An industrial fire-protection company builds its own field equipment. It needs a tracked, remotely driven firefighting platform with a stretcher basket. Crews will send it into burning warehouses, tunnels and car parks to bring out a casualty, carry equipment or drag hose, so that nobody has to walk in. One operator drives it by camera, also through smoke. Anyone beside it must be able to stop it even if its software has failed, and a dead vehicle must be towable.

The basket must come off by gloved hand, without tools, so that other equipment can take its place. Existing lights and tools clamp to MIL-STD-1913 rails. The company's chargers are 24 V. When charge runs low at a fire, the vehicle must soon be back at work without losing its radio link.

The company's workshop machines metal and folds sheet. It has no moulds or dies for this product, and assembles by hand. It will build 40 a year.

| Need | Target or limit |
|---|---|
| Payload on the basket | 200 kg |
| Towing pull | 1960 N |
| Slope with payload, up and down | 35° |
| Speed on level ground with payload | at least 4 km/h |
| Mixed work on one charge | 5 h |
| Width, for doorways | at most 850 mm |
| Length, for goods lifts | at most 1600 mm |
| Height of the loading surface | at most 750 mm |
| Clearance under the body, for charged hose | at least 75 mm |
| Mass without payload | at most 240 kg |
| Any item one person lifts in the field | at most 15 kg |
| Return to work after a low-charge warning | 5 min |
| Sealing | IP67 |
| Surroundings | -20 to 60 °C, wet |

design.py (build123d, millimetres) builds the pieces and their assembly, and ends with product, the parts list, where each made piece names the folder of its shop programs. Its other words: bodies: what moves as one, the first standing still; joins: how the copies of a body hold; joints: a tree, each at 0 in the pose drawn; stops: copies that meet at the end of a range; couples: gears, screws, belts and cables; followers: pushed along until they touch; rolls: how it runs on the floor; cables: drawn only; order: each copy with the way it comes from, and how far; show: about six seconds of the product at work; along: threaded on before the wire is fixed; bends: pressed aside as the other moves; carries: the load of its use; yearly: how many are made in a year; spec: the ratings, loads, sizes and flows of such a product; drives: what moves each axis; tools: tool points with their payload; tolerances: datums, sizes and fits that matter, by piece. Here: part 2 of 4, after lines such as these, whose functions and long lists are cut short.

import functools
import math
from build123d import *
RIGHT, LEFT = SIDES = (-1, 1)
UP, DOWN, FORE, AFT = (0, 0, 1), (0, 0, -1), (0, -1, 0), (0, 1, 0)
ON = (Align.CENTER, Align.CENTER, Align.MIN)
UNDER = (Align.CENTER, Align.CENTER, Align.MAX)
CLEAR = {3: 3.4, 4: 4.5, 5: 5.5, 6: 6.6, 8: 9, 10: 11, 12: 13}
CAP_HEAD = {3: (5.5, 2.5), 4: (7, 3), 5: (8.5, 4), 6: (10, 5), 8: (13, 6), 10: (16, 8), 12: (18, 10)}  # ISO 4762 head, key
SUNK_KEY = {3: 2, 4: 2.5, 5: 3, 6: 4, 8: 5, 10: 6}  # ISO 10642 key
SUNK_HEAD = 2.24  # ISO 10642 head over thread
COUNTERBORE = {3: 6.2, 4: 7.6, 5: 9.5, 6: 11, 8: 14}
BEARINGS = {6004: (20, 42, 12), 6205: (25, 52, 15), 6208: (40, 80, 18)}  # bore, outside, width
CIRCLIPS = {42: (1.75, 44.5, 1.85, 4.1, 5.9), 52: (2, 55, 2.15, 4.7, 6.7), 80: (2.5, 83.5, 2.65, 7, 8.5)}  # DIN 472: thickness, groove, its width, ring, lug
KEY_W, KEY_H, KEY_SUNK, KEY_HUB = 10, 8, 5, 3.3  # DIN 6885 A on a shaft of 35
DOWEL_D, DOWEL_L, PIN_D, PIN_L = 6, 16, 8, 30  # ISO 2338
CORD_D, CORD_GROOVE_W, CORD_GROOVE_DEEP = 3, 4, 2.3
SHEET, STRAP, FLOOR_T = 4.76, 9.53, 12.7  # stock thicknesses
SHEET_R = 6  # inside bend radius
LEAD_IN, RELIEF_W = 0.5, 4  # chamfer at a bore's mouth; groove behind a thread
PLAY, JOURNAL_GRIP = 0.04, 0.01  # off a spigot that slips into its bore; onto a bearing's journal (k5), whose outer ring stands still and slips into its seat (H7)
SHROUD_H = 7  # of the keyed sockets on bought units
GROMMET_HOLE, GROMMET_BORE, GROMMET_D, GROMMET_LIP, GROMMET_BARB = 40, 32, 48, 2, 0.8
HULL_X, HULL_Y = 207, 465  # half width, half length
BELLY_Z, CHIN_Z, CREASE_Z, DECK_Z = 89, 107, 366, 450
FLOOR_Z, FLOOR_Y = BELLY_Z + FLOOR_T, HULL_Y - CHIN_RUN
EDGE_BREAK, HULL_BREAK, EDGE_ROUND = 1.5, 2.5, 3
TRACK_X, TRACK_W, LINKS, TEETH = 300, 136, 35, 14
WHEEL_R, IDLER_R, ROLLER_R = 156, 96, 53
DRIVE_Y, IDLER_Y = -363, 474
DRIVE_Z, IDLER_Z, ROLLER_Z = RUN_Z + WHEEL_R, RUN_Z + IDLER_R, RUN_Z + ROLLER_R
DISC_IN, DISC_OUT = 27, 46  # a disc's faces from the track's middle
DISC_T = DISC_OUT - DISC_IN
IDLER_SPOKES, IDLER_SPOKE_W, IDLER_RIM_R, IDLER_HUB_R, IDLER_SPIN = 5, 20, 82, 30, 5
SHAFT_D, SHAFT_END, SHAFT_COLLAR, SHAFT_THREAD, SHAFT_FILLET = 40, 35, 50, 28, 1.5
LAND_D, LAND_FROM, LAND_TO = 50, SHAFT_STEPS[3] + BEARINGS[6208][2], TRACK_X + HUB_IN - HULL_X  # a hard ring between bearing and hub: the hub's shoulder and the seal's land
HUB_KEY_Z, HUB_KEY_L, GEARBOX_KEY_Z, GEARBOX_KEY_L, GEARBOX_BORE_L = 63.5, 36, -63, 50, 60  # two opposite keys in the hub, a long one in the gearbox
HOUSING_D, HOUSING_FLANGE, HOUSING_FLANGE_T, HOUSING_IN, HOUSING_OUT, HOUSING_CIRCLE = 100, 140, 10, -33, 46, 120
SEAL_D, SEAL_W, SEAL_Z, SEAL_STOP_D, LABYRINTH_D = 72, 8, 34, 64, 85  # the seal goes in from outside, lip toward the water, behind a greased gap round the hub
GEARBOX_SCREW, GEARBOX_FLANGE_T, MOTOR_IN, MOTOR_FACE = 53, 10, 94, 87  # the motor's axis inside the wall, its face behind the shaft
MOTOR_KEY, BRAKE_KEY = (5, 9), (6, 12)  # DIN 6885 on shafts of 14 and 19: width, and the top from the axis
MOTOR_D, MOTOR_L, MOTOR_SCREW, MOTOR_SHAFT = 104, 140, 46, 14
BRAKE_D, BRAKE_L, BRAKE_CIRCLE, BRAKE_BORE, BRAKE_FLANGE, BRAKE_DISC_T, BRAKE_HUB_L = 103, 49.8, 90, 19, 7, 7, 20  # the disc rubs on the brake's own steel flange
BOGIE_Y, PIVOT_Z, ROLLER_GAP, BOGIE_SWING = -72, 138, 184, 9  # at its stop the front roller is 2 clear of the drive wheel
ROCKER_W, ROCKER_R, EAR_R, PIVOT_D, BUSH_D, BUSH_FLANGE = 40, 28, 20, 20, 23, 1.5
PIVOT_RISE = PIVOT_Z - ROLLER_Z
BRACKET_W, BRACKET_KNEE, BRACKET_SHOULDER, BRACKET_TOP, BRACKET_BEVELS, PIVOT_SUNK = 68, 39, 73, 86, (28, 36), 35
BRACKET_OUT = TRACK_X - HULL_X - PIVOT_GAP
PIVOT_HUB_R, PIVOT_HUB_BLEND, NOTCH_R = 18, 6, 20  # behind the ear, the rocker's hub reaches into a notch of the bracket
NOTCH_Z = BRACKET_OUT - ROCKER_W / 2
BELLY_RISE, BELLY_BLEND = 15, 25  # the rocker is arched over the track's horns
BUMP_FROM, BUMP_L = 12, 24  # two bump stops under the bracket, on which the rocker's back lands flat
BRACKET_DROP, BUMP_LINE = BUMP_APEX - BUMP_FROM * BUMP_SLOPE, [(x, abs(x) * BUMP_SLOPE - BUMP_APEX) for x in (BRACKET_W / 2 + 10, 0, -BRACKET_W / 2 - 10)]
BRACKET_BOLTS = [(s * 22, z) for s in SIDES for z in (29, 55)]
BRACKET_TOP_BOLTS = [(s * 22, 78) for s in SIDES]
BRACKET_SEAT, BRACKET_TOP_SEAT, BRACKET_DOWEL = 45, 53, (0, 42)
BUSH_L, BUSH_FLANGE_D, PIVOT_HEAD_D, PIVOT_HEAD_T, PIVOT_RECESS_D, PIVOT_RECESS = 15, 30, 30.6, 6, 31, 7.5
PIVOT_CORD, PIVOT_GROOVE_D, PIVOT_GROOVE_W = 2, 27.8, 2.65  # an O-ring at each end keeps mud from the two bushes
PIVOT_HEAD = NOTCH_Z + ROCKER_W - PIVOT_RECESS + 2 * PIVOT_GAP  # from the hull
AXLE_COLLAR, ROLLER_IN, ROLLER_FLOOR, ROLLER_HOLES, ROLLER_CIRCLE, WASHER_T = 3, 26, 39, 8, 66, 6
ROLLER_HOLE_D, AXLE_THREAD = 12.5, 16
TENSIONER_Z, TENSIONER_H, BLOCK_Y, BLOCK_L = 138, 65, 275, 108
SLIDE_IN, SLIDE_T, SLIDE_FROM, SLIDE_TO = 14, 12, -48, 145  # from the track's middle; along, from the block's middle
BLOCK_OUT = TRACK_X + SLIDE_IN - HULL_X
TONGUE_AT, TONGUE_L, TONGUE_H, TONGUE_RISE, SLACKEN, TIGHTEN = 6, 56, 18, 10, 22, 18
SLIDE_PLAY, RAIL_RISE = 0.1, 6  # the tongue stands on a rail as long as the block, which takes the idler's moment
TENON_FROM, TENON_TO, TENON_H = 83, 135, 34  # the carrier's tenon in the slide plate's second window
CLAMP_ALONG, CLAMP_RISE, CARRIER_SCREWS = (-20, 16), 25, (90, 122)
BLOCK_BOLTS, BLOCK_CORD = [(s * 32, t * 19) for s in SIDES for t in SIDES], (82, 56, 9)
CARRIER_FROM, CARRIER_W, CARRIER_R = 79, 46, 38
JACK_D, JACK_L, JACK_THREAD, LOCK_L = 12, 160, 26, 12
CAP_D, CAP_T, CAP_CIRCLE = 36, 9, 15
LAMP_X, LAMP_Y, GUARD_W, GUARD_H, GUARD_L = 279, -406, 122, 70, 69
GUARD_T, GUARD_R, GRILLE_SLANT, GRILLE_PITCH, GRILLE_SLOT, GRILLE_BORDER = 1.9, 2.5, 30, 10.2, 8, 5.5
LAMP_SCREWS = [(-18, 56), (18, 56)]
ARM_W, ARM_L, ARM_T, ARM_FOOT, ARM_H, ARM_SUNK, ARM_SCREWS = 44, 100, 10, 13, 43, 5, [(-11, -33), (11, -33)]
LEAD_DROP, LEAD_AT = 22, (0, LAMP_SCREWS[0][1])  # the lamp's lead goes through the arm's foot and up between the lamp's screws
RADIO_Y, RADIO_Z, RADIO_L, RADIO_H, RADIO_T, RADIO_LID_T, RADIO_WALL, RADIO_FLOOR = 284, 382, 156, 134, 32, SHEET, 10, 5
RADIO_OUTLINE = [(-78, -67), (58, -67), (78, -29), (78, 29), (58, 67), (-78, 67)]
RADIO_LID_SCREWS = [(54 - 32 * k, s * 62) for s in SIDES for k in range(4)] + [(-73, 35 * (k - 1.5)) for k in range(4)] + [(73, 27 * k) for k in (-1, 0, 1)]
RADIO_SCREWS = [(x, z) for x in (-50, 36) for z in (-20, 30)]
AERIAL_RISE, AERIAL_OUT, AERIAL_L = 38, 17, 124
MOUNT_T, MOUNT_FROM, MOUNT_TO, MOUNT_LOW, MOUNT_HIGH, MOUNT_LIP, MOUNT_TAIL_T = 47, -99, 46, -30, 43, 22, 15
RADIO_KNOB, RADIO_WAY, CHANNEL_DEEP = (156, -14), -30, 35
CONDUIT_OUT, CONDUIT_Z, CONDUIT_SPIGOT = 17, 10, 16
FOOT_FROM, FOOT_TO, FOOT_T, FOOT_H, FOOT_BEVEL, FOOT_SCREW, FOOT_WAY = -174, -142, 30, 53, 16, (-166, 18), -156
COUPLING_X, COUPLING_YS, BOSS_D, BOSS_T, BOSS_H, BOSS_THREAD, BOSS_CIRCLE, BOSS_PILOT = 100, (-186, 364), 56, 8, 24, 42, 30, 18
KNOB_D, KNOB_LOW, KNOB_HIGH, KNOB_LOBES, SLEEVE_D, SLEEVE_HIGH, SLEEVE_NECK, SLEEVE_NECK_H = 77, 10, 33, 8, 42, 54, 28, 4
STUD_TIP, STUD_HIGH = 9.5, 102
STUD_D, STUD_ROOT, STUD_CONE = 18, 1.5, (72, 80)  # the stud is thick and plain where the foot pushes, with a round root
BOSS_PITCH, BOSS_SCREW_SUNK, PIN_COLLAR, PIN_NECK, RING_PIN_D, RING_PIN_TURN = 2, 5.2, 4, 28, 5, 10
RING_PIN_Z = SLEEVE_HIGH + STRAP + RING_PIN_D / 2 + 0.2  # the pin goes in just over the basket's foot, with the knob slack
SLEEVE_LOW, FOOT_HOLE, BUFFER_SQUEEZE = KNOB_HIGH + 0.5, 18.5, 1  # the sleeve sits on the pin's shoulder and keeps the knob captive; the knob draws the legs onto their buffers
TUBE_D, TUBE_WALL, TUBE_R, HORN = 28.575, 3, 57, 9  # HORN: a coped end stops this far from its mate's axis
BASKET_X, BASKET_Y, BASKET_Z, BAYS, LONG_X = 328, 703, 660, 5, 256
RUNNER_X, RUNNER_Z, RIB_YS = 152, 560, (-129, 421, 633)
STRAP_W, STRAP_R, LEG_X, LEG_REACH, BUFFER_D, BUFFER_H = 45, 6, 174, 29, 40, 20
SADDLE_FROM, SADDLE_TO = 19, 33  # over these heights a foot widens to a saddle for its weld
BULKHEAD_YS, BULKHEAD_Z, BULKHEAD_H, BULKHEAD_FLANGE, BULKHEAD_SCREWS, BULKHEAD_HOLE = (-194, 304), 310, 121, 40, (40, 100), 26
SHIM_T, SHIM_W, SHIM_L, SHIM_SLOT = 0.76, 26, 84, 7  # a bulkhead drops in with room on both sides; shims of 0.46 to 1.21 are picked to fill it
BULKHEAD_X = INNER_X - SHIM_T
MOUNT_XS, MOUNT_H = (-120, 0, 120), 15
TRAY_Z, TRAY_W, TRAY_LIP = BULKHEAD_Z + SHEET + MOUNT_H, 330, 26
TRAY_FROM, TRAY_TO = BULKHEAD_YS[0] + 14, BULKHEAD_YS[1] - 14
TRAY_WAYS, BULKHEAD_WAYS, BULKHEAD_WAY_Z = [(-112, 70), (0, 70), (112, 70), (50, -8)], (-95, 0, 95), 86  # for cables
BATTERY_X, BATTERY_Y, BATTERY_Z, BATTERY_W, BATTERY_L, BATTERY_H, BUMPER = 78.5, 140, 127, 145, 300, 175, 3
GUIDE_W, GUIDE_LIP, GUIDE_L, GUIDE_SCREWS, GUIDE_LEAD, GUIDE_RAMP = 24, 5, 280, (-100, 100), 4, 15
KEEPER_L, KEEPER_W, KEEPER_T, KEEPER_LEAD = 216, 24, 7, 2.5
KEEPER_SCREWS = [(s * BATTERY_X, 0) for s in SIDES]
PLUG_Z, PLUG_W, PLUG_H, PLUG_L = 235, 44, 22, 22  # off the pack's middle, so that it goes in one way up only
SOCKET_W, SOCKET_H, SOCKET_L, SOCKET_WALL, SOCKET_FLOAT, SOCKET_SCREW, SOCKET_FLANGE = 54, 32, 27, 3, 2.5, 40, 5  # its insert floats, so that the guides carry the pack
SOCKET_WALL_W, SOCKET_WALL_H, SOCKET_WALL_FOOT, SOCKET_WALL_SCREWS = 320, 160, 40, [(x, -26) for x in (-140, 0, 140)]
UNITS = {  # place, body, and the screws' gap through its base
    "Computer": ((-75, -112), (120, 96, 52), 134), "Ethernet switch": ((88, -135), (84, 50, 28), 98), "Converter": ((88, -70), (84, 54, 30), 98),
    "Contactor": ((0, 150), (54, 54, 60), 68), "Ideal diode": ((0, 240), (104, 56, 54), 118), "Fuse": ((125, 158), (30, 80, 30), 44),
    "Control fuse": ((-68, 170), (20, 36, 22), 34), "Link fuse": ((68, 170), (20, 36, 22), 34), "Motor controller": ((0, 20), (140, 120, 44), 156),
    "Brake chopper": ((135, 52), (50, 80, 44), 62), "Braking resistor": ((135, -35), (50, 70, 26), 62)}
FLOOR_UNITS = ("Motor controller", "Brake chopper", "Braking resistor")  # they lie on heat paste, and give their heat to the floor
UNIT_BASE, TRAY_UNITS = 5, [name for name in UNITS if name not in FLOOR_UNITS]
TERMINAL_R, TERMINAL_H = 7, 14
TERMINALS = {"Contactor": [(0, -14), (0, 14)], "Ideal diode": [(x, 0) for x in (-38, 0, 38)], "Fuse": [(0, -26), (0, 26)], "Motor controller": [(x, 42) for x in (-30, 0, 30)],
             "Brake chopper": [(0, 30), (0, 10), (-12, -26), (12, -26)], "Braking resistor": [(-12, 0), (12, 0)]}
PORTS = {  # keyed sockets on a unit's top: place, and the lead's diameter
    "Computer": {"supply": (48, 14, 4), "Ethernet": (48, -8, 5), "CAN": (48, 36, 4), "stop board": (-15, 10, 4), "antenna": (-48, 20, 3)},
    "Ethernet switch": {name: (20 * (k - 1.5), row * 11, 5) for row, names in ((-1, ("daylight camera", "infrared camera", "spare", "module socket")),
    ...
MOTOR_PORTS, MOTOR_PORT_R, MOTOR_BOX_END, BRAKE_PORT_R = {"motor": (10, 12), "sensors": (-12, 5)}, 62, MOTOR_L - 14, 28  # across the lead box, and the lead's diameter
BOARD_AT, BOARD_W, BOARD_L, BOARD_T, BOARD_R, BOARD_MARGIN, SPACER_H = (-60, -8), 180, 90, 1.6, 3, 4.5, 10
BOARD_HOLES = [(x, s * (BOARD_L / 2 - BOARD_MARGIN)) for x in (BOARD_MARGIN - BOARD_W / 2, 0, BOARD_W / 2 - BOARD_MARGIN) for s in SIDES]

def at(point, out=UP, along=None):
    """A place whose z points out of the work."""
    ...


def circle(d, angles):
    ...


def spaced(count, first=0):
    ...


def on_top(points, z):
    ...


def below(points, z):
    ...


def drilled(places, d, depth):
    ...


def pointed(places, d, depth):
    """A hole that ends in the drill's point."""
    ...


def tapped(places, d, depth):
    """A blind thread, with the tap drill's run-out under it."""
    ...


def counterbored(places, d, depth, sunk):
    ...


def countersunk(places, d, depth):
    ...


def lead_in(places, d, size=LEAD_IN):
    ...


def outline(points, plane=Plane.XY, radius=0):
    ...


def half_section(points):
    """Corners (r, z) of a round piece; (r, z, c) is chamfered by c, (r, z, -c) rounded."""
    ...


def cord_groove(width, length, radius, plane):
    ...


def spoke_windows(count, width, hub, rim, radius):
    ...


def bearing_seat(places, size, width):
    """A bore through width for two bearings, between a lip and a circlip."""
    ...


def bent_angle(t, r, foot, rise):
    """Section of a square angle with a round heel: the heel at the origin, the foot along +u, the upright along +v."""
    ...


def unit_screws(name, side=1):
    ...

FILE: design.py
# ================================================================ bogies
def make_bogie_bracket():
    """The face on the hull lies on z = 0, the pivot on the z axis."""
    side = [(-BRACKET_DROP, 0), (-BRACKET_DROP, BRACKET_OUT), (BRACKET_KNEE, BRACKET_OUT),
            (BRACKET_SHOULDER, BRACKET_OUT - BRACKET_BEVELS[0]), (BRACKET_TOP, BRACKET_OUT - BRACKET_BEVELS[1]), (BRACKET_TOP, 0)]
    with BuildPart() as bracket:
        extrude(outline(side, Plane.YZ, 3), BRACKET_W / 2, both=True)
        chamfer([e for s in (0, -1) for e in bracket.faces().sort_by(Axis.X)[s].edges()], EDGE_BREAK)
        with BuildSketch(Plane.XY.offset(BRACKET_OUT)):
            Polygon(*BUMP_LINE, (-BRACKET_W, -BRACKET_W), (BRACKET_W, -BRACKET_W), align=None)
        extrude(amount=BUMP_L, dir=DOWN, mode=Mode.SUBTRACT)
        counterbored(on_top(BRACKET_BOLTS, BRACKET_OUT), 8, BRACKET_OUT, BRACKET_OUT - BRACKET_SEAT)
        counterbored(on_top(BRACKET_TOP_BOLTS, BRACKET_OUT), 6, BRACKET_OUT, BRACKET_OUT - BRACKET_TOP_SEAT)
        with BuildSketch(Plane.XY.offset(NOTCH_Z)):
            with Locations((0, -NOTCH_R)):
                SlotCenterToCenter(2 * NOTCH_R, 2 * NOTCH_R, rotation=90)
        extrude(amount=ROCKER_W, mode=Mode.SUBTRACT)
        drilled([Pos(0, 0, NOTCH_Z)], PIVOT_D, PIVOT_SUNK)
        lead_in([Pos(0, 0, NOTCH_Z)], PIVOT_D)
        tapped([Pos(0, 0, NOTCH_Z - PIVOT_SUNK)], 8, 16)
        drilled(below([BRACKET_DOWEL], 0), DOWEL_D, DOWEL_L / 2 + 2)
    return bracket.part


def make_rocker():
    """The roller axles lie on y = 0; the ear is on the outer half, and the pivot's hub goes through both."""
    axles, pivot = [(s * ROLLER_GAP / 2, 0) for s in SIDES], [(0, PIVOT_RISE)]
    on_back = lambda sketch: [v for v in sketch.vertices() if abs(v.X) < EAR_R + 1 and ROCKER_R - 1 < v.Y < PIVOT_RISE]
    with BuildSketch() as beam:
        with Locations((0, BELLY_RISE / 2)):
            Rectangle(ROLLER_GAP, 2 * ROCKER_R - BELLY_RISE)
        with Locations(*axles):
            Circle(ROCKER_R)
        fillet([v for v in beam.vertices() if abs(v.Y + ROCKER_R - BELLY_RISE) < 1], BELLY_BLEND)
    with BuildPart() as rocker:
        with BuildSketch() as ear:
            add(beam.sketch)
            with Locations((0, (PIVOT_RISE + ROCKER_R) / 2)):
                SlotCenterToCenter(PIVOT_RISE - ROCKER_R, 2 * EAR_R, rotation=90)
            fillet(on_back(ear), 16)
        extrude(amount=ROCKER_W / 2)
        with BuildSketch():
            add(beam.sketch)
            with Locations(*pivot):
                Circle(PIVOT_HUB_R)
            neck = math.sqrt((PIVOT_HUB_R + PIVOT_HUB_BLEND) ** 2 - (PIVOT_RISE - ROCKER_R - PIVOT_HUB_BLEND) ** 2)
            Polygon((-neck, ROCKER_R), (neck, ROCKER_R), (neck, ROCKER_R + PIVOT_HUB_BLEND), *pivot, (-neck, ROCKER_R + PIVOT_HUB_BLEND), align=None)
            with Locations(*[(s * neck, ROCKER_R + PIVOT_HUB_BLEND) for s in SIDES]):
                Circle(PIVOT_HUB_BLEND, mode=Mode.SUBTRACT)
        extrude(amount=-ROCKER_W / 2)
        fillet(rocker.faces().sort_by(Axis.Z)[-1].edges(), EDGE_ROUND)
        chamfer(rocker.faces().sort_by(Axis.Z)[0].edges(), LEAD_IN)
        bearing_seat(below(axles, -ROCKER_W / 2), 6004, ROCKER_W)
        drilled(below(pivot, -ROCKER_W / 2), BUSH_D, ROCKER_W)
        drilled(on_top(pivot, ROCKER_W / 2), PIVOT_RECESS_D, PIVOT_RECESS)
        lead_in(below(pivot, -ROCKER_W / 2) + on_top(pivot, ROCKER_W / 2 - PIVOT_RECESS), BUSH_D)
        lead_in(on_top(pivot, ROCKER_W / 2), PIVOT_RECESS_D)
        drilled(on_top([(x, 2) for x in (-28, 0, 28)], ROCKER_W / 2), CLEAR[6], ROCKER_W)
    return rocker.part


PIVOT_TOP, PIVOT_RING_Z = PIVOT_HEAD + PIVOT_HEAD_T, PIVOT_HEAD + PIVOT_HEAD_T / 2
PIVOT_GROOVE = [(d / 2, PIVOT_RING_Z + s * PIVOT_GROOVE_W / 2) for d, s in ((PIVOT_HEAD_D, -1), (PIVOT_GROOVE_D, -1), (PIVOT_GROOVE_D, 1), (PIVOT_HEAD_D, 1))]
PIVOT_SECTION = [(CLEAR[8] / 2, NOTCH_Z - PIVOT_SUNK), (PIVOT_D / 2 - PLAY / 2, NOTCH_Z - PIVOT_SUNK, 1), (PIVOT_D / 2 - PLAY / 2, PIVOT_HEAD), (PIVOT_HEAD_D / 2, PIVOT_HEAD), *PIVOT_GROOVE,
                 (PIVOT_HEAD_D / 2, PIVOT_TOP, 0.5), (SUNK_HEAD * 4, PIVOT_TOP), (CLEAR[8] / 2, PIVOT_TOP - SUNK_HEAD * 4 + CLEAR[8] / 2)]


def make_pivot_pin():
    with BuildPart() as pin:
        revolve(half_section(PIVOT_SECTION), Axis.Z)
    return pin.part


def axle_section(d, half):
    journal, collar = (d + JOURNAL_GRIP) / 2, d / 2 + 2.5
    return [(0, -half), (journal, -half, 0.8), (journal, -AXLE_COLLAR), (collar, -AXLE_COLLAR), (collar, AXLE_COLLAR), (journal, AXLE_COLLAR), (journal, half, 0.8), (0, half)]


ROLLER_AXLE_HALF, IDLER_AXLE_HALF = ROLLER_FLOOR - 0.5, DISC_OUT - 0.5
ROLLER_AXLE_SECTION, IDLER_AXLE_SECTION = axle_section(BEARINGS[6004][0], ROLLER_AXLE_HALF), axle_section(BEARINGS[6205][0], IDLER_AXLE_HALF)
ROLLER_HUB, IDLER_HUB = AXLE_COLLAR + BEARINGS[6004][2], AXLE_COLLAR + BEARINGS[6205][2]  # where the inner rings end
ROLLER_BORE, IDLER_BORE = BEARINGS[6004][0] + PLAY, BEARINGS[6205][0] + PLAY
ROLLER_SECTION = [(ROLLER_BORE / 2, ROLLER_HUB, 0.5), (13, ROLLER_HUB), (13, ROLLER_IN), (ROLLER_R, ROLLER_IN, 1), (ROLLER_R, DISC_OUT, -8), (23, DISC_OUT, 1), (23, ROLLER_FLOOR), (ROLLER_BORE / 2, ROLLER_FLOOR)]


def make_roller_axle():
    with BuildPart() as axle:
        revolve(half_section(ROLLER_AXLE_SECTION), Axis.Z)
        tapped([at((0, 0, s * ROLLER_AXLE_HALF), (0, 0, s)) for s in SIDES], 8, AXLE_THREAD)
    return axle.part


def make_roller():
    with BuildPart() as roller:
        revolve(half_section(ROLLER_SECTION), Axis.Z)
        holes = on_top(circle(ROLLER_CIRCLE, spaced(ROLLER_HOLES, 10)), DISC_OUT)
        drilled(holes, ROLLER_HOLE_D, DISC_OUT)
        lead_in(holes, ROLLER_HOLE_D, 1)
    return roller.part


# ================================================================ tensioners and idlers
CLAMP_SCREWS = [(x, s * CLAMP_RISE) for x in CLAMP_ALONG for s in SIDES]
CARRIER_HOLES = [(x, s * CLAMP_RISE) for x in CARRIER_SCREWS for s in SIDES]
JACK_OUT, CLAMP_THREAD = TRACK_X - HULL_X, 15
TENON_AT, RAIL_GROOVE = ((TENON_FROM + TENON_TO) / 2, 0), RAIL_RISE + 0.2


def make_tensioner_block():
    """The face on the hull lies on z = 0; x points to the idler."""
    with BuildPart() as block:
        with BuildSketch():
            RectangleRounded(BLOCK_L, TENSIONER_H, 4)
        extrude(amount=BLOCK_OUT)
        with BuildSketch(Plane.XY.offset(BLOCK_OUT)):
            with Locations((TONGUE_AT, 0)):
                RectangleRounded(TONGUE_L, TONGUE_H - SLIDE_PLAY, 4)
        extrude(amount=TONGUE_RISE)
        with BuildSketch(Plane.XY.offset(BLOCK_OUT)):
            RectangleRounded(BLOCK_L, TONGUE_H - SLIDE_PLAY, 2)
        extrude(amount=RAIL_RISE)
        tapped(on_top(CLAMP_SCREWS, BLOCK_OUT), 6, CLAMP_THREAD)
        tapped(below(BLOCK_BOLTS, 0), 10, 23)
        extrude(cord_groove(*BLOCK_CORD, Plane.XY), CORD_GROOVE_DEEP, mode=Mode.SUBTRACT)
        drilled(below([(0, 0)], 0), DOWEL_D, DOWEL_L / 2 + 2)
        drilled([at((BLOCK_L / 2, 0, JACK_OUT), (1, 0, 0))], CLEAR[JACK_D], BLOCK_L - JACK_THREAD)
        drilled([at((-BLOCK_L / 2, 0, JACK_OUT), (-1, 0, 0))], JACK_D, JACK_THREAD)
        drilled([Pos(TONGUE_AT, 0, BLOCK_OUT + TONGUE_RISE)], 6, SLIDE_IN + TONGUE_RISE)  # the jack screw's lock
    return block.part


def make_slide_plate():
    with BuildPart() as slide:
        with BuildSketch():
            with Locations(((SLIDE_FROM + SLIDE_TO) / 2, 0)):
                RectangleRounded(SLIDE_TO - SLIDE_FROM, TENSIONER_H, 4)
            with Locations((TONGUE_AT + (SLACKEN - TIGHTEN) / 2, 0)):
                RectangleRounded(TONGUE_L + SLACKEN + TIGHTEN, TONGUE_H, 4, mode=Mode.SUBTRACT)
            with Locations(TENON_AT):
                RectangleRounded(TENON_TO - TENON_FROM + 2 * SLIDE_PLAY, TENON_H, 4, mode=Mode.SUBTRACT)
        extrude(amount=SLIDE_T)
        chamfer(slide.faces().sort_by(Axis.Z)[-1].edges(), 1)
        Box(2 * TENON_AT[0], TONGUE_H, RAIL_GROOVE, align=ON, mode=Mode.SUBTRACT)  # for the block's rail
        middle, length = (sum(CLAMP_ALONG) + SLACKEN - TIGHTEN) / 2, CLAMP_ALONG[1] - CLAMP_ALONG[0] + SLACKEN + TIGHTEN + 1
        for width, floor in ((CLEAR[6], 0), (COUNTERBORE[6], SLIDE_T / 2)):
            with BuildSketch(Plane.XY.offset(floor)):
                with Locations(*[(middle, s * CLAMP_RISE) for s in SIDES]):
                    SlotCenterToCenter(length, width)
            extrude(amount=SLIDE_T, mode=Mode.SUBTRACT)
        counterbored(on_top(CARRIER_HOLES, SLIDE_T), 6, SLIDE_T, SLIDE_T / 2)
    return slide.part


IDLER_AT = (IDLER_Y - BLOCK_Y, IDLER_Z - TENSIONER_Z)


def make_idler_carrier():
    """Step and tenon are on both faces, so that it serves either track."""
    with BuildPart() as carrier:
        with BuildSketch() as plan:
            with Locations((CARRIER_FROM, 0)):
                Rectangle(IDLER_AT[0] - CARRIER_FROM - 10, TENSIONER_H, align=(Align.MIN, Align.CENTER))
            with Locations(IDLER_AT):
                Circle(CARRIER_R + 6)
            fillet([v for v in plan.vertices() if CARRIER_FROM + 1 < v.X < IDLER_AT[0]], 12)
        extrude(amount=CARRIER_W / 2, both=True)
        with Locations(*[(SLIDE_TO + 1, 0, s * (SLIDE_IN + CARRIER_W / 2)) for s in SIDES]):
            Box(SLIDE_TO, 2 * TENSIONER_H, CARRIER_W, align=(Align.MAX, Align.CENTER, Align.CENTER), mode=Mode.SUBTRACT)
        with BuildSketch():
            with Locations(TENON_AT):
                RectangleRounded(TENON_TO - TENON_FROM, TENON_H - SLIDE_PLAY, 4)
        extrude(amount=CARRIER_W / 2, both=True)
        bearing_seat(on_top([IDLER_AT], CARRIER_W / 2), 6205, CARRIER_W)
        drilled(on_top(CARRIER_HOLES, SLIDE_IN), 6, 2 * SLIDE_IN)
    return carrier.part


def make_idler_axle():
    with BuildPart() as axle:
        revolve(half_section(IDLER_AXLE_SECTION), Axis.Z)
        tapped(on_top(circle(CAP_CIRCLE, spaced(4)), IDLER_AXLE_HALF) + below(circle(CAP_CIRCLE, spaced(4)), -IDLER_AXLE_HALF), 4, 8.5)
    return axle.part


IDLER_SPACER_SECTION = [(IDLER_BORE / 2 + 0.1, IDLER_HUB, 0.3), (16, IDLER_HUB), (16, DISC_IN), (IDLER_BORE / 2 + 0.1, DISC_IN, 0.3)]
CAP_SECTION = [(0, 0), (CAP_D / 2, 0), (CAP_D / 2, 4, 0.8), (14, 4), (14, CAP_T, 1), (0, CAP_T)]


def make_idler_spacer():
    with BuildPart() as spacer:
        revolve(half_section(IDLER_SPACER_SECTION), Axis.Z)
    return spacer.part


def make_idler_cap():
    with BuildPart() as cap:
        revolve(half_section(CAP_SECTION), Axis.Z)
        counterbored(on_top(circle(CAP_CIRCLE, spaced(4)), CAP_T), 4, CAP_T, 4.5)
    return cap.part


def make_idler_disc():
    with BuildPart() as disc:
        Cylinder(IDLER_R, DISC_T, align=ON)
        extrude(spoke_windows(IDLER_SPOKES, IDLER_SPOKE_W, IDLER_HUB_R, IDLER_RIM_R, 8), DISC_T, mode=Mode.SUBTRACT)
        fillet(disc.faces().sort_by(Axis.Z)[-1].edges(), EDGE_ROUND)
        drilled([Pos(0, 0, DISC_T)], IDLER_BORE, DISC_T)
        lead_in([Pos(0, 0, DISC_T)], IDLER_BORE)
    return disc.part


# ================================================================ lamps and radio
def grille_slots():
    """Slanted slots of the lamp guard, in x and height."""
    low = 3 * GUARD_T + GUARD_R + 0.8  # the slots end clear of the bend
    high = GUARD_H - GRILLE_BORDER
    with BuildSketch() as sketch:
        with Locations(Location((0, (low + high) / 2, 0), (0, 0, GRILLE_SLANT))):
            with GridLocations(0, GRILLE_PITCH, 1, 10):
                Rectangle(2 * GUARD_W, GRILLE_SLOT)
        with Locations((0, (low + high) / 2)):
            Rectangle(GUARD_W - 2 * GRILLE_BORDER, high - low, mode=Mode.INTERSECT)
        fillet(sketch.vertices(), 1)
    return sketch.sketch


def make_lamp_guard():
    with BuildPart() as guard:
        extrude(Plane.YZ * bent_angle(GUARD_T, GUARD_R, GUARD_L, GUARD_H), GUARD_W / 2, both=True)
        fillet(guard.edges().filter_by(Axis.Y).group_by(Axis.Z)[-1] + guard.edges().filter_by(Axis.Z).group_by(Axis.Y)[-1], 5)
        extrude(Plane.XZ * grille_slots(), GUARD_T, dir=AFT, mode=Mode.SUBTRACT)
        drilled(on_top(LAMP_SCREWS, GUARD_T), CLEAR[5], GUARD_T)
        drilled(on_top([LEAD_AT], GUARD_T), CLEAR[10], GUARD_T)
    return guard.part


def make_lamp_arm():
    """The face on the hull lies on x = 0, the top on z = 0."""
    with BuildPart() as arm:
        with BuildSketch(Plane.XZ) as plan:
            Polygon((0, 0), (0, -ARM_H), (ARM_FOOT, -ARM_H), (ARM_FOOT, -ARM_T), (ARM_L, -ARM_T), (ARM_L, 0), align=None)
            fillet(plan.vertices().sort_by_distance((ARM_FOOT, -ARM_T, 0))[0], 8)
        extrude(amount=ARM_W / 2, both=True)
        counterbored([at((ARM_FOOT, y, z), (1, 0, 0)) for y, z in ARM_SCREWS], 6, ARM_FOOT, ARM_SUNK)
        drilled(on_top([(LAMP_X - HULL_X + x, 0) for x, _ in LAMP_SCREWS], 0), CLEAR[5], ARM_T)
        drilled([Pos(LAMP_X - HULL_X, 0, 0)], CLEAR[10], ARM_T)
        drilled([at((0, 0, -LEAD_DROP), (-1, 0, 0))], CLEAR[6], ARM_FOOT)
    return arm.part


def radio_point(along, up):
    """From the flank's y and z to the radio's pieces, whose x points forward."""
    return (-along, up)


def make_radio_case():
    with BuildPart() as case:
        plan = outline([radio_point(*p) for p in RADIO_OUTLINE[::-1]], radius=RADIO_WALL - 2)
        extrude(plan, RADIO_T, dir=UP)
        with BuildSketch(Plane.XY.offset(RADIO_FLOOR)) as room:
            add(outline([radio_point(*p) for p in RADIO_OUTLINE[::-1]]))
            offset(amount=-RADIO_WALL, kind=Kind.INTERSECTION)
            fillet(room.vertices(), 7)
        extrude(amount=RADIO_T, mode=Mode.SUBTRACT)
        tapped(on_top([radio_point(*p) for p in RADIO_LID_SCREWS], RADIO_T), 3, 7)
        drilled(on_top([radio_point(*p) for p in RADIO_SCREWS], RADIO_FLOOR), CLEAR[5], RADIO_FLOOR)
        drilled(on_top([radio_point(RADIO_WAY, CONDUIT_Z)], RADIO_FLOOR), CLEAR[12], RADIO_FLOOR)
        drilled([at((RADIO_L / 2, s * AERIAL_RISE, AERIAL_OUT), (1, 0, 0)) for s in SIDES], 8, RADIO_WALL)
        drilled([at((0, RADIO_H / 2, AERIAL_OUT), AFT)], 8, RADIO_WALL)
    return case.part


def make_radio_lid():
    with BuildPart() as lid:
        extrude(outline([radio_point(*p) for p in RADIO_OUTLINE[::-1]], radius=RADIO_WALL - 2), RADIO_LID_T, dir=UP)
        countersunk(on_top([radio_point(*p) for p in RADIO_LID_SCREWS], RADIO_LID_T), 3, RADIO_LID_T)
    return lid.part


def make_radio_mount():
    """The face on the hull lies on z = 0. A channel under it leads the cable to the conduit."""
    knob, low = RADIO_KNOB
    pad = [(MOUNT_FROM, MOUNT_LOW), (MOUNT_TO, MOUNT_LOW), (MOUNT_TO, MOUNT_HIGH), (MOUNT_FROM - MOUNT_LIP, MOUNT_HIGH), (MOUNT_FROM - MOUNT_LIP, MOUNT_HIGH - 7), (MOUNT_FROM, MOUNT_HIGH - 7)]
    with BuildPart() as mount:
        with BuildSketch() as plan:
            Polygon(*[radio_point(*p) for p in pad[::-1]], align=None)
            fillet(plan.vertices().sort_by_distance((*radio_point(*pad[-1]), 0))[0], 7.5)
        extrude(amount=MOUNT_T)
        with BuildSketch() as tail:
            add(plan.sketch)
            with Locations(radio_point((knob + MOUNT_TO) / 2 - 10, low)):
                SlotCenterToCenter(knob - MOUNT_TO + 20, 2 * (low - MOUNT_LOW))
            fillet(tail.vertices().sort_by_distance((*radio_point(MOUNT_TO, 2 * low - MOUNT_LOW), 0))[0], 7.5)
        extrude(amount=MOUNT_TAIL_T)
        with BuildSketch():
            with Locations(radio_point((MOUNT_FROM + 16 + RADIO_WAY) / 2, CONDUIT_Z)):
                SlotCenterToCenter(RADIO_WAY - MOUNT_FROM - 16, 16)
        extrude(amount=CHANNEL_DEEP, mode=Mode.SUBTRACT)
        drilled(on_top([radio_point(RADIO_WAY, CONDUIT_Z)], MOUNT_T), CLEAR[12], MOUNT_T)
        drilled(on_top([radio_point(*p) for p in RADIO_SCREWS], MOUNT_T), CLEAR[5], MOUNT_T)
        drilled(on_top([radio_point(*RADIO_KNOB)], MOUNT_TAIL_T), CLEAR[6], MOUNT_TAIL_T)
        mouth = [at((*radio_point(MOUNT_FROM, CONDUIT_Z), CONDUIT_OUT), (1, 0, 0))]
        pointed(mouth, CONDUIT_SPIGOT, 5)
        drilled(mouth, CLEAR[10], 16)
    return mount.part


CONDUIT_L = MOUNT_FROM - FOOT_TO - 0.4
CONDUIT_SECTION = [(CLEAR[10] / 2, -4), (CONDUIT_SPIGOT / 2 - 0.1, -4, 0.5), (CONDUIT_SPIGOT / 2 - 0.1, 0), (13, 0, 0.5), (13, CONDUIT_L - 12), (16, CONDUIT_L - 12, 1.5), (16, CONDUIT_L, 0.5),
                   (CONDUIT_SPIGOT / 2 - 0.1, CONDUIT_L), (CONDUIT_SPIGOT / 2 - 0.1, CONDUIT_L + 4, 0.5), (CLEAR[10] / 2, CONDUIT_L + 4)]


def make_radio_conduit():
    with BuildPart() as conduit:
        revolve(half_section(CONDUIT_SECTION), Axis.Z)
    return conduit.part


def make_conduit_foot():
    """The face on the hull lies on z = 0; x points forward from the conduit's end."""
    length = FOOT_TO - FOOT_FROM
    with BuildPart() as foot:
        extrude(outline([(0, 0), (length, 0), (length, FOOT_T - FOOT_BEVEL), (length - FOOT_BEVEL, FOOT_T), (0, FOOT_T)], Plane.XZ), FOOT_H / 2, both=True)
        chamfer([e for s in (0, -1) for e in foot.faces().sort_by(Axis.Y)[s].edges()], 1)
        counterbored(on_top([(FOOT_TO - FOOT_SCREW[0], s * FOOT_SCREW[1]) for s in SIDES], FOOT_T), 5, FOOT_T, FOOT_T - 12)
        pointed(below([(FOOT_TO - FOOT_WAY, 0)], 0), 14, CONDUIT_OUT + 4)
        mouth = [at((0, 0, CONDUIT_OUT), (-1, 0, 0))]
        pointed(mouth, CONDUIT_SPIGOT, 5)
        pointed(mouth, CLEAR[10], FOOT_TO - FOOT_WAY)
    return foot.part


# ================================================================ module couplings
SOCKET_R, SOCKET_TIP_R, SOCKET_DEEP = 12, 10, 12  # the boss's cone
BOSS_SECTION = [(0, -3), (BOSS_PILOT / 2 - PLAY, -3, 0.5), (BOSS_PILOT / 2 - PLAY, 0), (BOSS_D / 2, 0), (BOSS_D / 2, BOSS_T, 1.5), (BOSS_THREAD / 2 - 1.5, BOSS_T), (BOSS_THREAD / 2 - 1.5, BOSS_T + RELIEF_W),
                (BOSS_THREAD / 2, BOSS_T + RELIEF_W), (BOSS_THREAD / 2, BOSS_H, 1.3), (SOCKET_R, BOSS_H), (SOCKET_TIP_R, BOSS_H - SOCKET_DEEP), (0, BOSS_H - SOCKET_DEEP)]
PIN_SECTION = [(0, BOSS_H - SOCKET_DEEP + 3), (SOCKET_TIP_R + 0.4, BOSS_H - SOCKET_DEEP + 3, 1), (SOCKET_R - 0.1, BOSS_H), (18, BOSS_H), (18, BOSS_H + PIN_COLLAR), (PIN_NECK / 2, BOSS_H + PIN_COLLAR),
               (PIN_NECK / 2, SLEEVE_LOW), (STUD_D / 2 - PLAY, SLEEVE_LOW, -STUD_ROOT), (STUD_D / 2 - PLAY, STUD_CONE[0]), (STUD_TIP / 2, STUD_CONE[1]), (STUD_TIP / 2, STUD_HIGH, 1.5), (0, STUD_HIGH)]
KNOB_SECTION = [(BOSS_THREAD / 2, KNOB_LOW), (KNOB_D / 2, KNOB_LOW, 1.5), (KNOB_D / 2, KNOB_HIGH, 1.5), (PIN_NECK / 2 + 0.3, KNOB_HIGH), (PIN_NECK / 2 + 0.3, BOSS_H + PIN_COLLAR),
                (BOSS_THREAD / 2 + 0.5, BOSS_H + PIN_COLLAR), (BOSS_THREAD / 2 + 0.5, BOSS_H), (BOSS_THREAD / 2, BOSS_H)]
SLEEVE_SECTION = [(STUD_D / 2, SLEEVE_LOW, STUD_ROOT), (SLEEVE_D / 2, SLEEVE_LOW, 1), (SLEEVE_D / 2, SLEEVE_HIGH - SLEEVE_NECK_H, 1), (SLEEVE_NECK / 2, SLEEVE_HIGH - SLEEVE_NECK_H),
                  (SLEEVE_NECK / 2, SLEEVE_HIGH, 0.5), (STUD_D / 2, SLEEVE_HIGH)]
FLUTE_R, FLUTE_DEEP = 10, 6


def make_coupling_boss():
    with BuildPart() as boss:
        revolve(half_section(BOSS_SECTION), Axis.Z)
        tapped(below(circle(BOSS_CIRCLE, spaced(3)), 0), 5, 12)
    return boss.part


def make_coupling_pin():
    with BuildPart() as pin:
        revolve(half_section(PIN_SECTION), Axis.Z)
        drilled([at((0, -STUD_D, RING_PIN_Z), FORE)], RING_PIN_D + 0.1, 2 * STUD_D)
    return pin.part


def make_hand_knob():
    with BuildPart() as knob:
        revolve(half_section(KNOB_SECTION), Axis.Z)
        drilled(on_top(circle(KNOB_D + 2 * (FLUTE_R - FLUTE_DEEP), spaced(KNOB_LOBES)), KNOB_HIGH), 2 * FLUTE_R, KNOB_HIGH)
    return knob.part


def make_coupling_sleeve():
    with BuildPart() as sleeve:
        revolve(half_section(SLEEVE_SECTION), Axis.Z)
    return sleeve.part


# ================================================================ basket
BASKET_DEEP = BASKET_Z - RUNNER_Z


def tube_section(plane):
    with BuildSketch(plane) as sketch:
        Circle(TUBE_D / 2)
        Circle(TUBE_D / 2 - TUBE_WALL, mode=Mode.SUBTRACT)
    return sketch.sketch


def tube(corners, mates=()):
    """A tube bent through corners, and coped for each mate (a point on its axis, and its way)."""
    with BuildPart() as bent:
        with BuildLine() as path:
            FilletPolyline(*corners, radius=TUBE_R) if len(corners) > 2 else Line(*corners)
        sweep(tube_section(Plane(corners[0], z_dir=Vector(corners[1]) - Vector(corners[0]))), path.wire())
        for point, way in mates:
            with Locations(at(point, way)):
                Cylinder(TUBE_D / 2, 2 * TUBE_D, mode=Mode.SUBTRACT)
    return bent.part

def straight(half):
    return [(-half + HORN, 0, 0), (half - HORN, 0, 0)], [((s * half, 0, 0), AFT) for s in SIDES]


TUBES = {  # corners and mates
    "Rim half": ([(-BASKET_X, 0, 0), (-BASKET_X, BASKET_Y, 0), (BASKET_X, BASKET_Y, 0), (BASKET_X, 0, 0)], []),
    "Runner": ([(0, -BASKET_Y, BASKET_DEEP - HORN), (0, -BASKET_Y, 0), (0, BASKET_Y, 0), (0, BASKET_Y, BASKET_DEEP - HORN)], [((0, s * BASKET_Y, BASKET_DEEP), (1, 0, 0)) for s in SIDES]),
    "Rib": ([(RUNNER_X + HORN, 0, 0), (BASKET_X, 0, 0), (BASKET_X, 0, BASKET_DEEP - HORN)], [((RUNNER_X, 0, 0), AFT), ((BASKET_X, 0, BASKET_DEEP), AFT)]),
    "Tie": straight(RUNNER_X), "Cross tube": straight(LONG_X), "Long tube": straight(BASKET_Y)}


def make_rim_half():
    return tube(*TUBES["Rim half"])


def make_runner():
    return tube(*TUBES["Runner"])


def make_rib():
    return tube(*TUBES["Rib"])


def make_tie():
    return tube(*TUBES["Tie"])


def make_cross_tube():
    return tube(*TUBES["Cross tube"])


def make_long_tube():
    return tube(*TUBES["Long tube"])


def make_post():
    """Stands on a runner; its saddle takes a cross tube."""
    with BuildPart() as post:
        with BuildSketch():
            Rectangle(TUBE_D + 2, BASKET_DEEP - TUBE_D / 2 - 7, align=(Align.CENTER, Align.MIN))
            with Locations((0, BASKET_DEEP - TUBE_D / 2)):
                Circle(TUBE_D / 2, mode=Mode.SUBTRACT)
        extrude(amount=STRAP)
    return post.part


def make_web():
    """Ties a long tube to the rim."""
    gap = BASKET_X - LONG_X
    with BuildPart() as web:
        with BuildSketch():
            with Locations((0, 2.5)):
                Rectangle(gap - 17, 21)
            with Locations((-gap / 2, 0), (gap / 2, 0)):
                Circle(TUBE_D / 2, mode=Mode.SUBTRACT)
        extrude(amount=SHEET)
    return web.part


LEG_Z, FOOT_Z = DECK_Z + BUFFER_H - BUFFER_SQUEEZE, DECK_Z + SLEEVE_HIGH


def strap(z, reach, hole):
    """An angle that is welded under a tube, its inner face below the tube's axis; its toe points along +y to a hole at reach from that face."""
    with BuildPart() as angle:
        extrude(Plane.YZ * bent_angle(STRAP, STRAP_R, STRAP + reach, RUNNER_Z - TUBE_D / 2 - z), STRAP_W / 2, both=True)
        with Locations((0, STRAP + reach, 0)):
            Cylinder(STRAP_W / 2, STRAP, align=ON)
        drilled([Pos(0, STRAP + reach, STRAP)], hole, STRAP)
    return angle.part


def make_basket_leg():
    return strap(LEG_Z, LEG_REACH, 8)


def make_basket_foot():
    """Its hole is drilled in a jig after welding, so that the four of them meet the studs."""
    rise = RUNNER_Z - FOOT_Z
    with BuildPart() as foot:
        add(strap(FOOT_Z, RIB_YS[0] - COUPLING_YS[0], FOOT_HOLE))
        with BuildSketch(Plane.YZ) as saddle:
            Polygon((0, STRAP + STRAP_R), (STRAP, STRAP + STRAP_R), (STRAP, SADDLE_FROM), (2 * STRAP, SADDLE_TO), (2 * STRAP, rise), (0, rise), align=None)
            fillet(saddle.vertices().sort_by_distance((STRAP, SADDLE_FROM, 0))[0], STRAP_R)
            with Locations((STRAP, rise)):
                Circle(TUBE_D / 2, mode=Mode.SUBTRACT)
        extrude(amount=STRAP_W / 2, both=True)
    return foot.part


# ================================================================ inside the hull
BEND_OUT = SHEET + SHEET_R


def bulkhead_ways():
    return [at((x, 0, BULKHEAD_WAY_Z), FORE) for x in BULKHEAD_WAYS]


def make_bulkhead():
    """The web lies on y = 0; its flanges point along +y, to the side plates and under the tray."""
    shelf = BULKHEAD_X - BEND_OUT - 4
    with BuildPart() as bulkhead:
        extrude(Plane.YZ * bent_angle(SHEET, SHEET_R, BULKHEAD_FLANGE, BULKHEAD_H), shelf, both=True)
        for s in SIDES:
            corner = Plane((s * BULKHEAD_X, 0, BEND_OUT + 6), x_dir=(-s, 0, 0), z_dir=(0, 0, -s))
            extrude(corner * bent_angle(SHEET, SHEET_R, BULKHEAD_X - shelf + 1, BULKHEAD_FLANGE), BULKHEAD_H - BEND_OUT - 6, dir=UP)
        drilled(bulkhead_ways(), GROMMET_HOLE, SHEET)
        drilled([at((s * BULKHEAD_X, BULKHEAD_HOLE, z), (s, 0, 0)) for s in SIDES for z in BULKHEAD_SCREWS], 7.5, SHEET)
        drilled(on_top([(x, BULKHEAD_HOLE) for x in (*MOUNT_XS, -BATTERY_X, BATTERY_X)], SHEET), 4, SHEET)
    return bulkhead.part


SHIM_Z = sum(BULKHEAD_SCREWS) / 2


def make_bulkhead_shim():
    """Its slots are open, so that it can be changed with the screws slack."""
    with BuildPart() as shim:
        with BuildSketch():
            RectangleRounded(SHIM_W, SHIM_L, 3)
            with Locations(*[(SHIM_W / 2, z - SHIM_Z) for z in BULKHEAD_SCREWS]):
                SlotCenterToCenter(SHIM_W, SHIM_SLOT, mode=Mode.SUBTRACT)
        extrude(amount=SHIM_T)
    return shim.part


TRAY_MOUNTS = [(x, y + way * BULKHEAD_HOLE) for y, way in zip(BULKHEAD_YS, (1, -1)) for x in MOUNT_XS]
TRAY_SCREWS = [p for name in TRAY_UNITS for p in unit_screws(name)] + unit_screws("Fuse", RIGHT)
BOARD_SPACERS = [(BOARD_AT[0] + x, BOARD_AT[1] + y) for x, y in BOARD_HOLES]


def make_electronics_tray():
    with BuildPart() as tray:
        for s in SIDES:
            lip = Plane((s * TRAY_W / 2, TRAY_FROM, 0), x_dir=(-s, 0, 0), z_dir=(0, s, 0))
            extrude(lip * bent_angle(SHEET, SHEET_R, TRAY_W / 2, TRAY_LIP), TRAY_TO - TRAY_FROM, dir=AFT)
        drilled(on_top(TRAY_WAYS, SHEET), GROMMET_HOLE, SHEET)
        drilled(on_top(TRAY_MOUNTS, SHEET), CLEAR[5], SHEET)
        drilled(on_top(TRAY_SCREWS, SHEET), 4, SHEET)
        drilled(on_top(BOARD_SPACERS, SHEET), 3, SHEET)
    return tray.part


def make_socket_wall():
    """Carries the batteries' sockets; its foot points along +y."""
    with BuildPart() as wall:
        extrude(Plane.YZ * bent_angle(SHEET, SHEET_R, SOCKET_WALL_FOOT, SOCKET_WALL_H), SOCKET_WALL_W / 2, both=True)
        with BuildSketch(Plane.XZ):
            with Locations(*[(s * BATTERY_X, PLUG_Z - FLOOR_Z) for s in SIDES]):
                RectangleRounded(PLUG_W + 6, PLUG_H + 6, 4)
        extrude(amount=-SHEET, mode=Mode.SUBTRACT)
        drilled([at((s * BATTERY_X + t * SOCKET_SCREW, 0, PLUG_Z - FLOOR_Z), FORE) for s in SIDES for t in SIDES], 4, SHEET)
        drilled(on_top([(x, -y) for x, y in SOCKET_WALL_SCREWS], SHEET), CLEAR[6], SHEET)
    return wall.part


GUIDE_H, GUIDE_RISE, GUIDE_SEAT, GUIDE_SLEEVE = BATTERY_Z - FLOOR_Z, 8, 17, 8
GUIDE_WASHER_D, GUIDE_WASHER_T = 10, 1  # ISO 7089 M5: it is drawn down on the sleeve, and laps the guide all round


def make_battery_guide():
    """Its ends are ramped to below the hatch's sill, and its lip is flared."""
    half, end, mouth = GUIDE_W / 2, GUIDE_L / 2, GUIDE_L / 2 - GUIDE_RAMP - 5
    bed = [(end, 0), (end, GUIDE_H - GUIDE_LEAD), (end - GUIDE_RAMP, GUIDE_H)]
    lip = [(half - GUIDE_LIP, mouth - GUIDE_RAMP), (half - GUIDE_LIP + GUIDE_LEAD, mouth), (half, mouth)]
    with BuildPart() as guide:
        extrude(outline(bed + [(-y, z) for y, z in bed[::-1]], Plane.YZ), half, both=True)
        extrude(outline(lip + [(x, -y) for x, y in lip[::-1]], Plane.XY.offset(GUIDE_H)), GUIDE_RISE, dir=UP)
        screws = on_top([(0, y) for y in GUIDE_SCREWS], GUIDE_H)
        drilled(screws, GUIDE_SLEEVE + 0.2, GUIDE_H)
        drilled(screws, COUNTERBORE[6], GUIDE_H - GUIDE_SEAT)
    return guide.part


def make_battery_keeper():
    """Hangs under the rear bulkhead and keeps the batteries down in their guides."""
    with BuildPart() as keeper:
        with BuildSketch():
            RectangleRounded(KEEPER_L, KEEPER_W, 4)
        extrude(amount=KEEPER_T)
        chamfer(keeper.edges().group_by(Axis.Z)[0], KEEPER_LEAD)
        countersunk(below(KEEPER_SCREWS, 0), 4, KEEPER_T)
        drilled(below([(0, 0)], 0), CLEAR[6], KEEPER_T)  # clears the stud of a tray mount
    return keeper.part


def make_stop_board():
    with BuildPart() as board:
        with BuildSketch():
            RectangleRounded(BOARD_W, BOARD_L, BOARD_R)
        extrude(amount=BOARD_T)
        drilled(on_top(BOARD_HOLES, BOARD_T), 3.2, BOARD_T)
    return board.part


# ================================================================ bought parts
def hex_socket(key, z, depth):
    with BuildSketch(Plane.XY.offset(z)) as sketch:
        RegularPolygon(key / 2, 6, major_radius=False)
    extrude(sketch.sketch, -depth, mode=Mode.SUBTRACT)


def keyed_socket(place, d):
    """The round shroud of a latching socket for a lead of this diameter, with its key."""
    with Locations(place):
        Cylinder(d / 2 + 3, SHROUD_H, align=ON)
    drilled([place * Pos(0, 0, SHROUD_H)], d + 4, SHROUD_H)
    with Locations(place * Pos(0, d / 2 + 1.9, 0)):
        Box(1.5, 1.4, SHROUD_H, align=ON)


def turned(points):
    with BuildPart() as part:
        revolve(half_section(points), Axis.Z)
    return part.part


def ring(bore, outside, low, high):
    return turned([(bore / 2, low), (outside / 2, low), (outside / 2, high), (bore / 2, high)])


@functools.cache
def cap_screw(d, length):
    head, key = CAP_HEAD[d]
    with BuildPart() as screw:
        revolve(half_section([(0, -length), (d / 2, -length, d / 10), (d / 2, 0), (head / 2, 0), (head / 2, d, d / 10), (0, d)]), Axis.Z)
        hex_socket(key, d, 0.55 * d)
    return screw.part


@functools.cache
def sunk_screw(d, length):
    head = SUNK_HEAD * d / 2
    with BuildPart() as screw:
        revolve(half_section([(0, -length), (d / 2, -length, d / 10), (d / 2, d / 2 - head), (head, 0), (0, 0)]), Axis.Z)
        hex_socket(SUNK_KEY[d], 0, 0.44 * d)
    return screw.part


def set_screw(d, length):
    with BuildPart() as screw:
        revolve(half_section([(0, -length), (d / 2, -length, d / 10), (d / 2, 0), (0, 0)]), Axis.Z)
        hex_socket(d / 2, 0, d / 2)
    return screw.part


def dowel(d, length):
    return turned([(0, 0), (d / 2, 0, 0.5), (d / 2, length, 0.5), (0, length)])


def bearing_rings(size, rib=0):
    bore, outside, width = BEARINGS[size]
    split = (bore + 0.32 * (outside - bore)) / 2
    ridge = lambda play: [(split + r + play, width / 2 + s * (width / 4 + play / 2)) for r, s in ((0, -1), (rib, -1), (rib, 1), (0, 1)) if rib]
    inner = turned([(bore / 2, 0, 0.6), (split, 0), *ridge(0), (split, width), (bore / 2, width, 0.6)])
    return inner, turned([(split + 0.1, 0.3), (outside / 2 - 3.5, 0.3), (outside / 2 - 3.5, 0), (outside / 2, 0, 0.6), (outside / 2, width, 0.6), (outside / 2 - 3.5, width),
                          (outside / 2 - 3.5, width - 0.3), (split + 0.1, width - 0.3), *ridge(0.1)[::-1]])


def circlip(bore):
    t, groove, _, wide, lug = CIRCLIPS[bore]
    with BuildPart() as clip:
        with BuildSketch():
            Circle(groove / 2)
            with Locations((0, -0.2 * wide)):
                Circle(groove / 2 - 0.8 * wide, mode=Mode.SUBTRACT)
            with Locations(*[(s * 7, lug / 2 + 0.9 - groove / 2) for s in SIDES]):
                Circle(lug / 2 - 0.4)
                Circle(1.25, mode=Mode.SUBTRACT)
            Circle(groove / 2, mode=Mode.INTERSECT)
            Rectangle(7, groove, align=(Align.CENTER, Align.MAX), mode=Mode.SUBTRACT)
        extrude(amount=t)
    return clip.part


def o_ring(bore, cord):
    with BuildPart() as part:
        Torus((bore + cord) / 2, cord / 2)
    return part.part


def round_loop(width, length, radius, d=CORD_D):
    """A sealing cord, or a handle of round rod."""
    with BuildPart() as cord:
        with BuildSketch(mode=Mode.PRIVATE) as loop:
            RectangleRounded(width, length, radius)
        path = loop.sketch.wire()
        with BuildSketch(Plane(path @ 0, z_dir=path % 0)):
            Circle(d / 2)
        sweep(path=path)
    return cord.part


def make_shaft_seal():
    """Its back lies on z = 0; the open side looks along +z."""
    r, out = LAND_D / 2, SEAL_D / 2
    return turned([(out, 0, 0.6), (out, SEAL_W, 0.6), (out - 3, SEAL_W), (out - 3, 2), (r + 2.2, 2), (r + 2.6, SEAL_W - 1), (r + 1.6, SEAL_W - 1), (r, 5.5), (r + 1.4, 2), (r, 0.7), (r, 0.3), (r + 1.5, 0)])


def parallel_key(length):
    with BuildPart() as key:
        with BuildSketch():
            SlotOverall(length, KEY_W)
        extrude(amount=KEY_H)
    return key.part


def make_bush():
    return turned([(PIVOT_D / 2, BUSH_FLANGE), (BUSH_FLANGE_D / 2, BUSH_FLANGE), (BUSH_FLANGE_D / 2, 0), (BUSH_D / 2, 0), (BUSH_D / 2, -BUSH_L, 0.4), (PIVOT_D / 2, -BUSH_L)])


INPUT_AT = at((0, 0, -MOTOR_IN), (1, 0, 0), AFT)  # the gearbox's input axis
MOTOR_HOLES = [(s * MOTOR_SCREW, t * MOTOR_SCREW) for s in SIDES for t in SIDES]
BEVEL_WHEEL = [(27.5, 28 - MOTOR_IN), (42, 28 - MOTOR_IN), (42, 16.3 - MOTOR_IN), (27.5, 16.3 - MOTOR_IN)]  # its teeth are not drawn
GEARBOX_HOLES = [(s * GEARBOX_SCREW, t * GEARBOX_SCREW) for s in SIDES for t in SIDES]


def make_gearbox_case():
    """The flange lies on z = 0; the motor's face looks along +x."""
    with BuildPart() as case:
        with BuildSketch():
            RectangleRounded(128, 128, 10)
        extrude(amount=-GEARBOX_FLANGE_T)
        Cylinder(56, 56, align=UNDER)
        with BuildSketch(Plane.XY.offset(-56)):
            RectangleRounded(96, 96, 14)
        extrude(amount=-78)
        with Locations(INPUT_AT):
            Cylinder(38, MOTOR_FACE, align=ON)
        with BuildSketch(Plane(INPUT_AT).offset(MOTOR_FACE)):
            RectangleRounded(108, 108, 8)
        extrude(amount=-14)
        drilled([Pos()], HOUSING_D + 0.06, 9)
        drilled([Pos()], 55.1, 120.1)
        drilled([Pos(0, 0, 28.1 - MOTOR_IN)], 85, 11.9)
        drilled(on_top(GEARBOX_HOLES, 0), CLEAR[8], GEARBOX_FLANGE_T)
        face = INPUT_AT * Pos(0, 0, MOTOR_FACE)
        drilled([face], 70.06, 4)
        drilled([face], 32.1, MOTOR_FACE)
        drilled([face * Pos(0, 0, -9.9)], 45, 12.2)
        drilled([face * p for p in on_top(MOTOR_HOLES, 0)], 6, 14)
    return case.part


def make_gearbox_output():
    with BuildPart() as output:
        revolve(half_section([(SHAFT_END / 2, -10), (27.5, -10), *BEVEL_WHEEL, (27.5, -120), (0, -120), (0, -10 - GEARBOX_BORE_L), (SHAFT_END / 2, -10 - GEARBOX_BORE_L)]), Axis.Z)
        with Locations((0, 0, -10)):
            Box(SHAFT_END / 2 + KEY_HUB, KEY_W, GEARBOX_BORE_L, align=(Align.MIN, Align.CENTER, Align.MAX), mode=Mode.SUBTRACT)
    return output.part


def keyed(section, spans, mode):
    """A round part on the motor's shaft, with keys or a keyway, each over a span of z."""
    with BuildPart() as part:
        revolve(half_section(section), Axis.Z)
        for (width, top), low, high in spans:
            with Locations((0, 0, low)):
                Box(top + (0.3 if mode == Mode.SUBTRACT else 0), width, high - low, align=(Align.MIN, Align.CENTER, Align.MIN), mode=mode)
    return part.part


def make_gearbox_input():
    """Pinion shaft with its keyed hub; the motor's face lies on z = 0."""
    return keyed([(MOTOR_SHAFT / 2, -6), (16, -6), (16, -10), (22, -10), (22, -22), (16, -22), (16, 28.5 - MOTOR_FACE), (0, 28.5 - MOTOR_FACE), (0, -36), (MOTOR_SHAFT / 2, -36)], [(MOTOR_KEY, -36, -6)], Mode.SUBTRACT)


def make_motor_stator():
    """The flange lies on z = 0, the shaft points to -z, the lead box is on +y."""
    with BuildPart() as stator:
        with BuildSketch():
            RectangleRounded(108, 108, 8)
        extrude(amount=10)
        Cylinder(MOTOR_D / 2, MOTOR_L, align=ON)
        Cylinder(35, 3, align=UNDER)
        with Locations((0, MOTOR_D / 2 + 2, MOTOR_BOX_END)):
            Box(44, 40, 44, align=UNDER)
        for x, d in MOTOR_PORTS.values():
            keyed_socket(Pos(x, MOTOR_PORT_R, MOTOR_BOX_END), d)
        drilled([Pos(0, 0, MOTOR_L)], 20.1, MOTOR_L + 3)
        drilled([Pos(0, 0, MOTOR_L - 34)], 61, 90)
        drilled(on_top(MOTOR_HOLES, 10), CLEAR[6], 10)
        drilled(on_top(circle(BRAKE_CIRCLE, spaced(3, 90)), MOTOR_L), 5, 12)
    return stator.part


def make_motor_rotor():
    r, tail, hub = MOTOR_SHAFT / 2, BRAKE_BORE / 2, MOTOR_L + BRAKE_FLANGE
    end = hub + BRAKE_HUB_L + 2
    section = [(0, -33), (r, -33, 0.5), (r, -3), (10, -3), (10, 16.1), (30, 16.1), (30, MOTOR_L - 34.1), (10, MOTOR_L - 34.1), (10, hub), (tail, hub), (tail, end, 0.5), (0, end)]
    return keyed(section, [(MOTOR_KEY, -30, -8), (BRAKE_KEY, hub + 2, hub + BRAKE_HUB_L - 2)], Mode.ADD)


def make_brake_body():
    """Flange, armature and coil as one; the flange lies on z = 0."""
    armature = BRAKE_FLANGE + BRAKE_DISC_T + 0.1
    with BuildPart() as body:
        revolve(half_section([(15.5, 0), (BRAKE_D / 2, 0), (BRAKE_D / 2, BRAKE_L, 1), (15.5, BRAKE_L), (15.5, armature), (40.5, armature), (40.5, BRAKE_FLANGE), (15.5, BRAKE_FLANGE)]), Axis.Z)
        drilled(on_top(circle(BRAKE_CIRCLE, spaced(3, 90)), BRAKE_L), 5.3, BRAKE_L)
        keyed_socket(Pos(0, BRAKE_PORT_R, BRAKE_L), 4)
    return body.part


def make_brake_disc():
    return keyed([(BRAKE_BORE / 2, 0), (39.5, 0), (39.5, BRAKE_DISC_T), (15, BRAKE_DISC_T), (15, BRAKE_HUB_L), (BRAKE_BORE / 2, BRAKE_HUB_L)], [(BRAKE_KEY, 0, BRAKE_HUB_L)], Mode.SUBTRACT)


def unit(name):
    """A boxed electrical unit on a base with screw holes, with terminal studs and sockets on top."""
    (x, y), (w, length, h), gap = UNITS[name]
    with BuildPart() as box:
        Box(gap + 12, length, UNIT_BASE, align=ON)
        with BuildSketch():
            RectangleRounded(w, length, 4)
        extrude(amount=h)
        chamfer(box.edges().group_by(Axis.Z)[-1], 1.5)
        drilled(on_top([(u - x, v - y) for u, v in unit_screws(name)], UNIT_BASE), CLEAR[5 if name in FLOOR_UNITS else 4], UNIT_BASE)
        for u, v in TERMINALS.get(name, ()):
            with Locations((u, v, h)):
                Cylinder(TERMINAL_R, TERMINAL_H, align=ON)
        for u, v, d in PORTS.get(name, {}).values():
            keyed_socket(Pos(u, v, h), d)
    return box.part
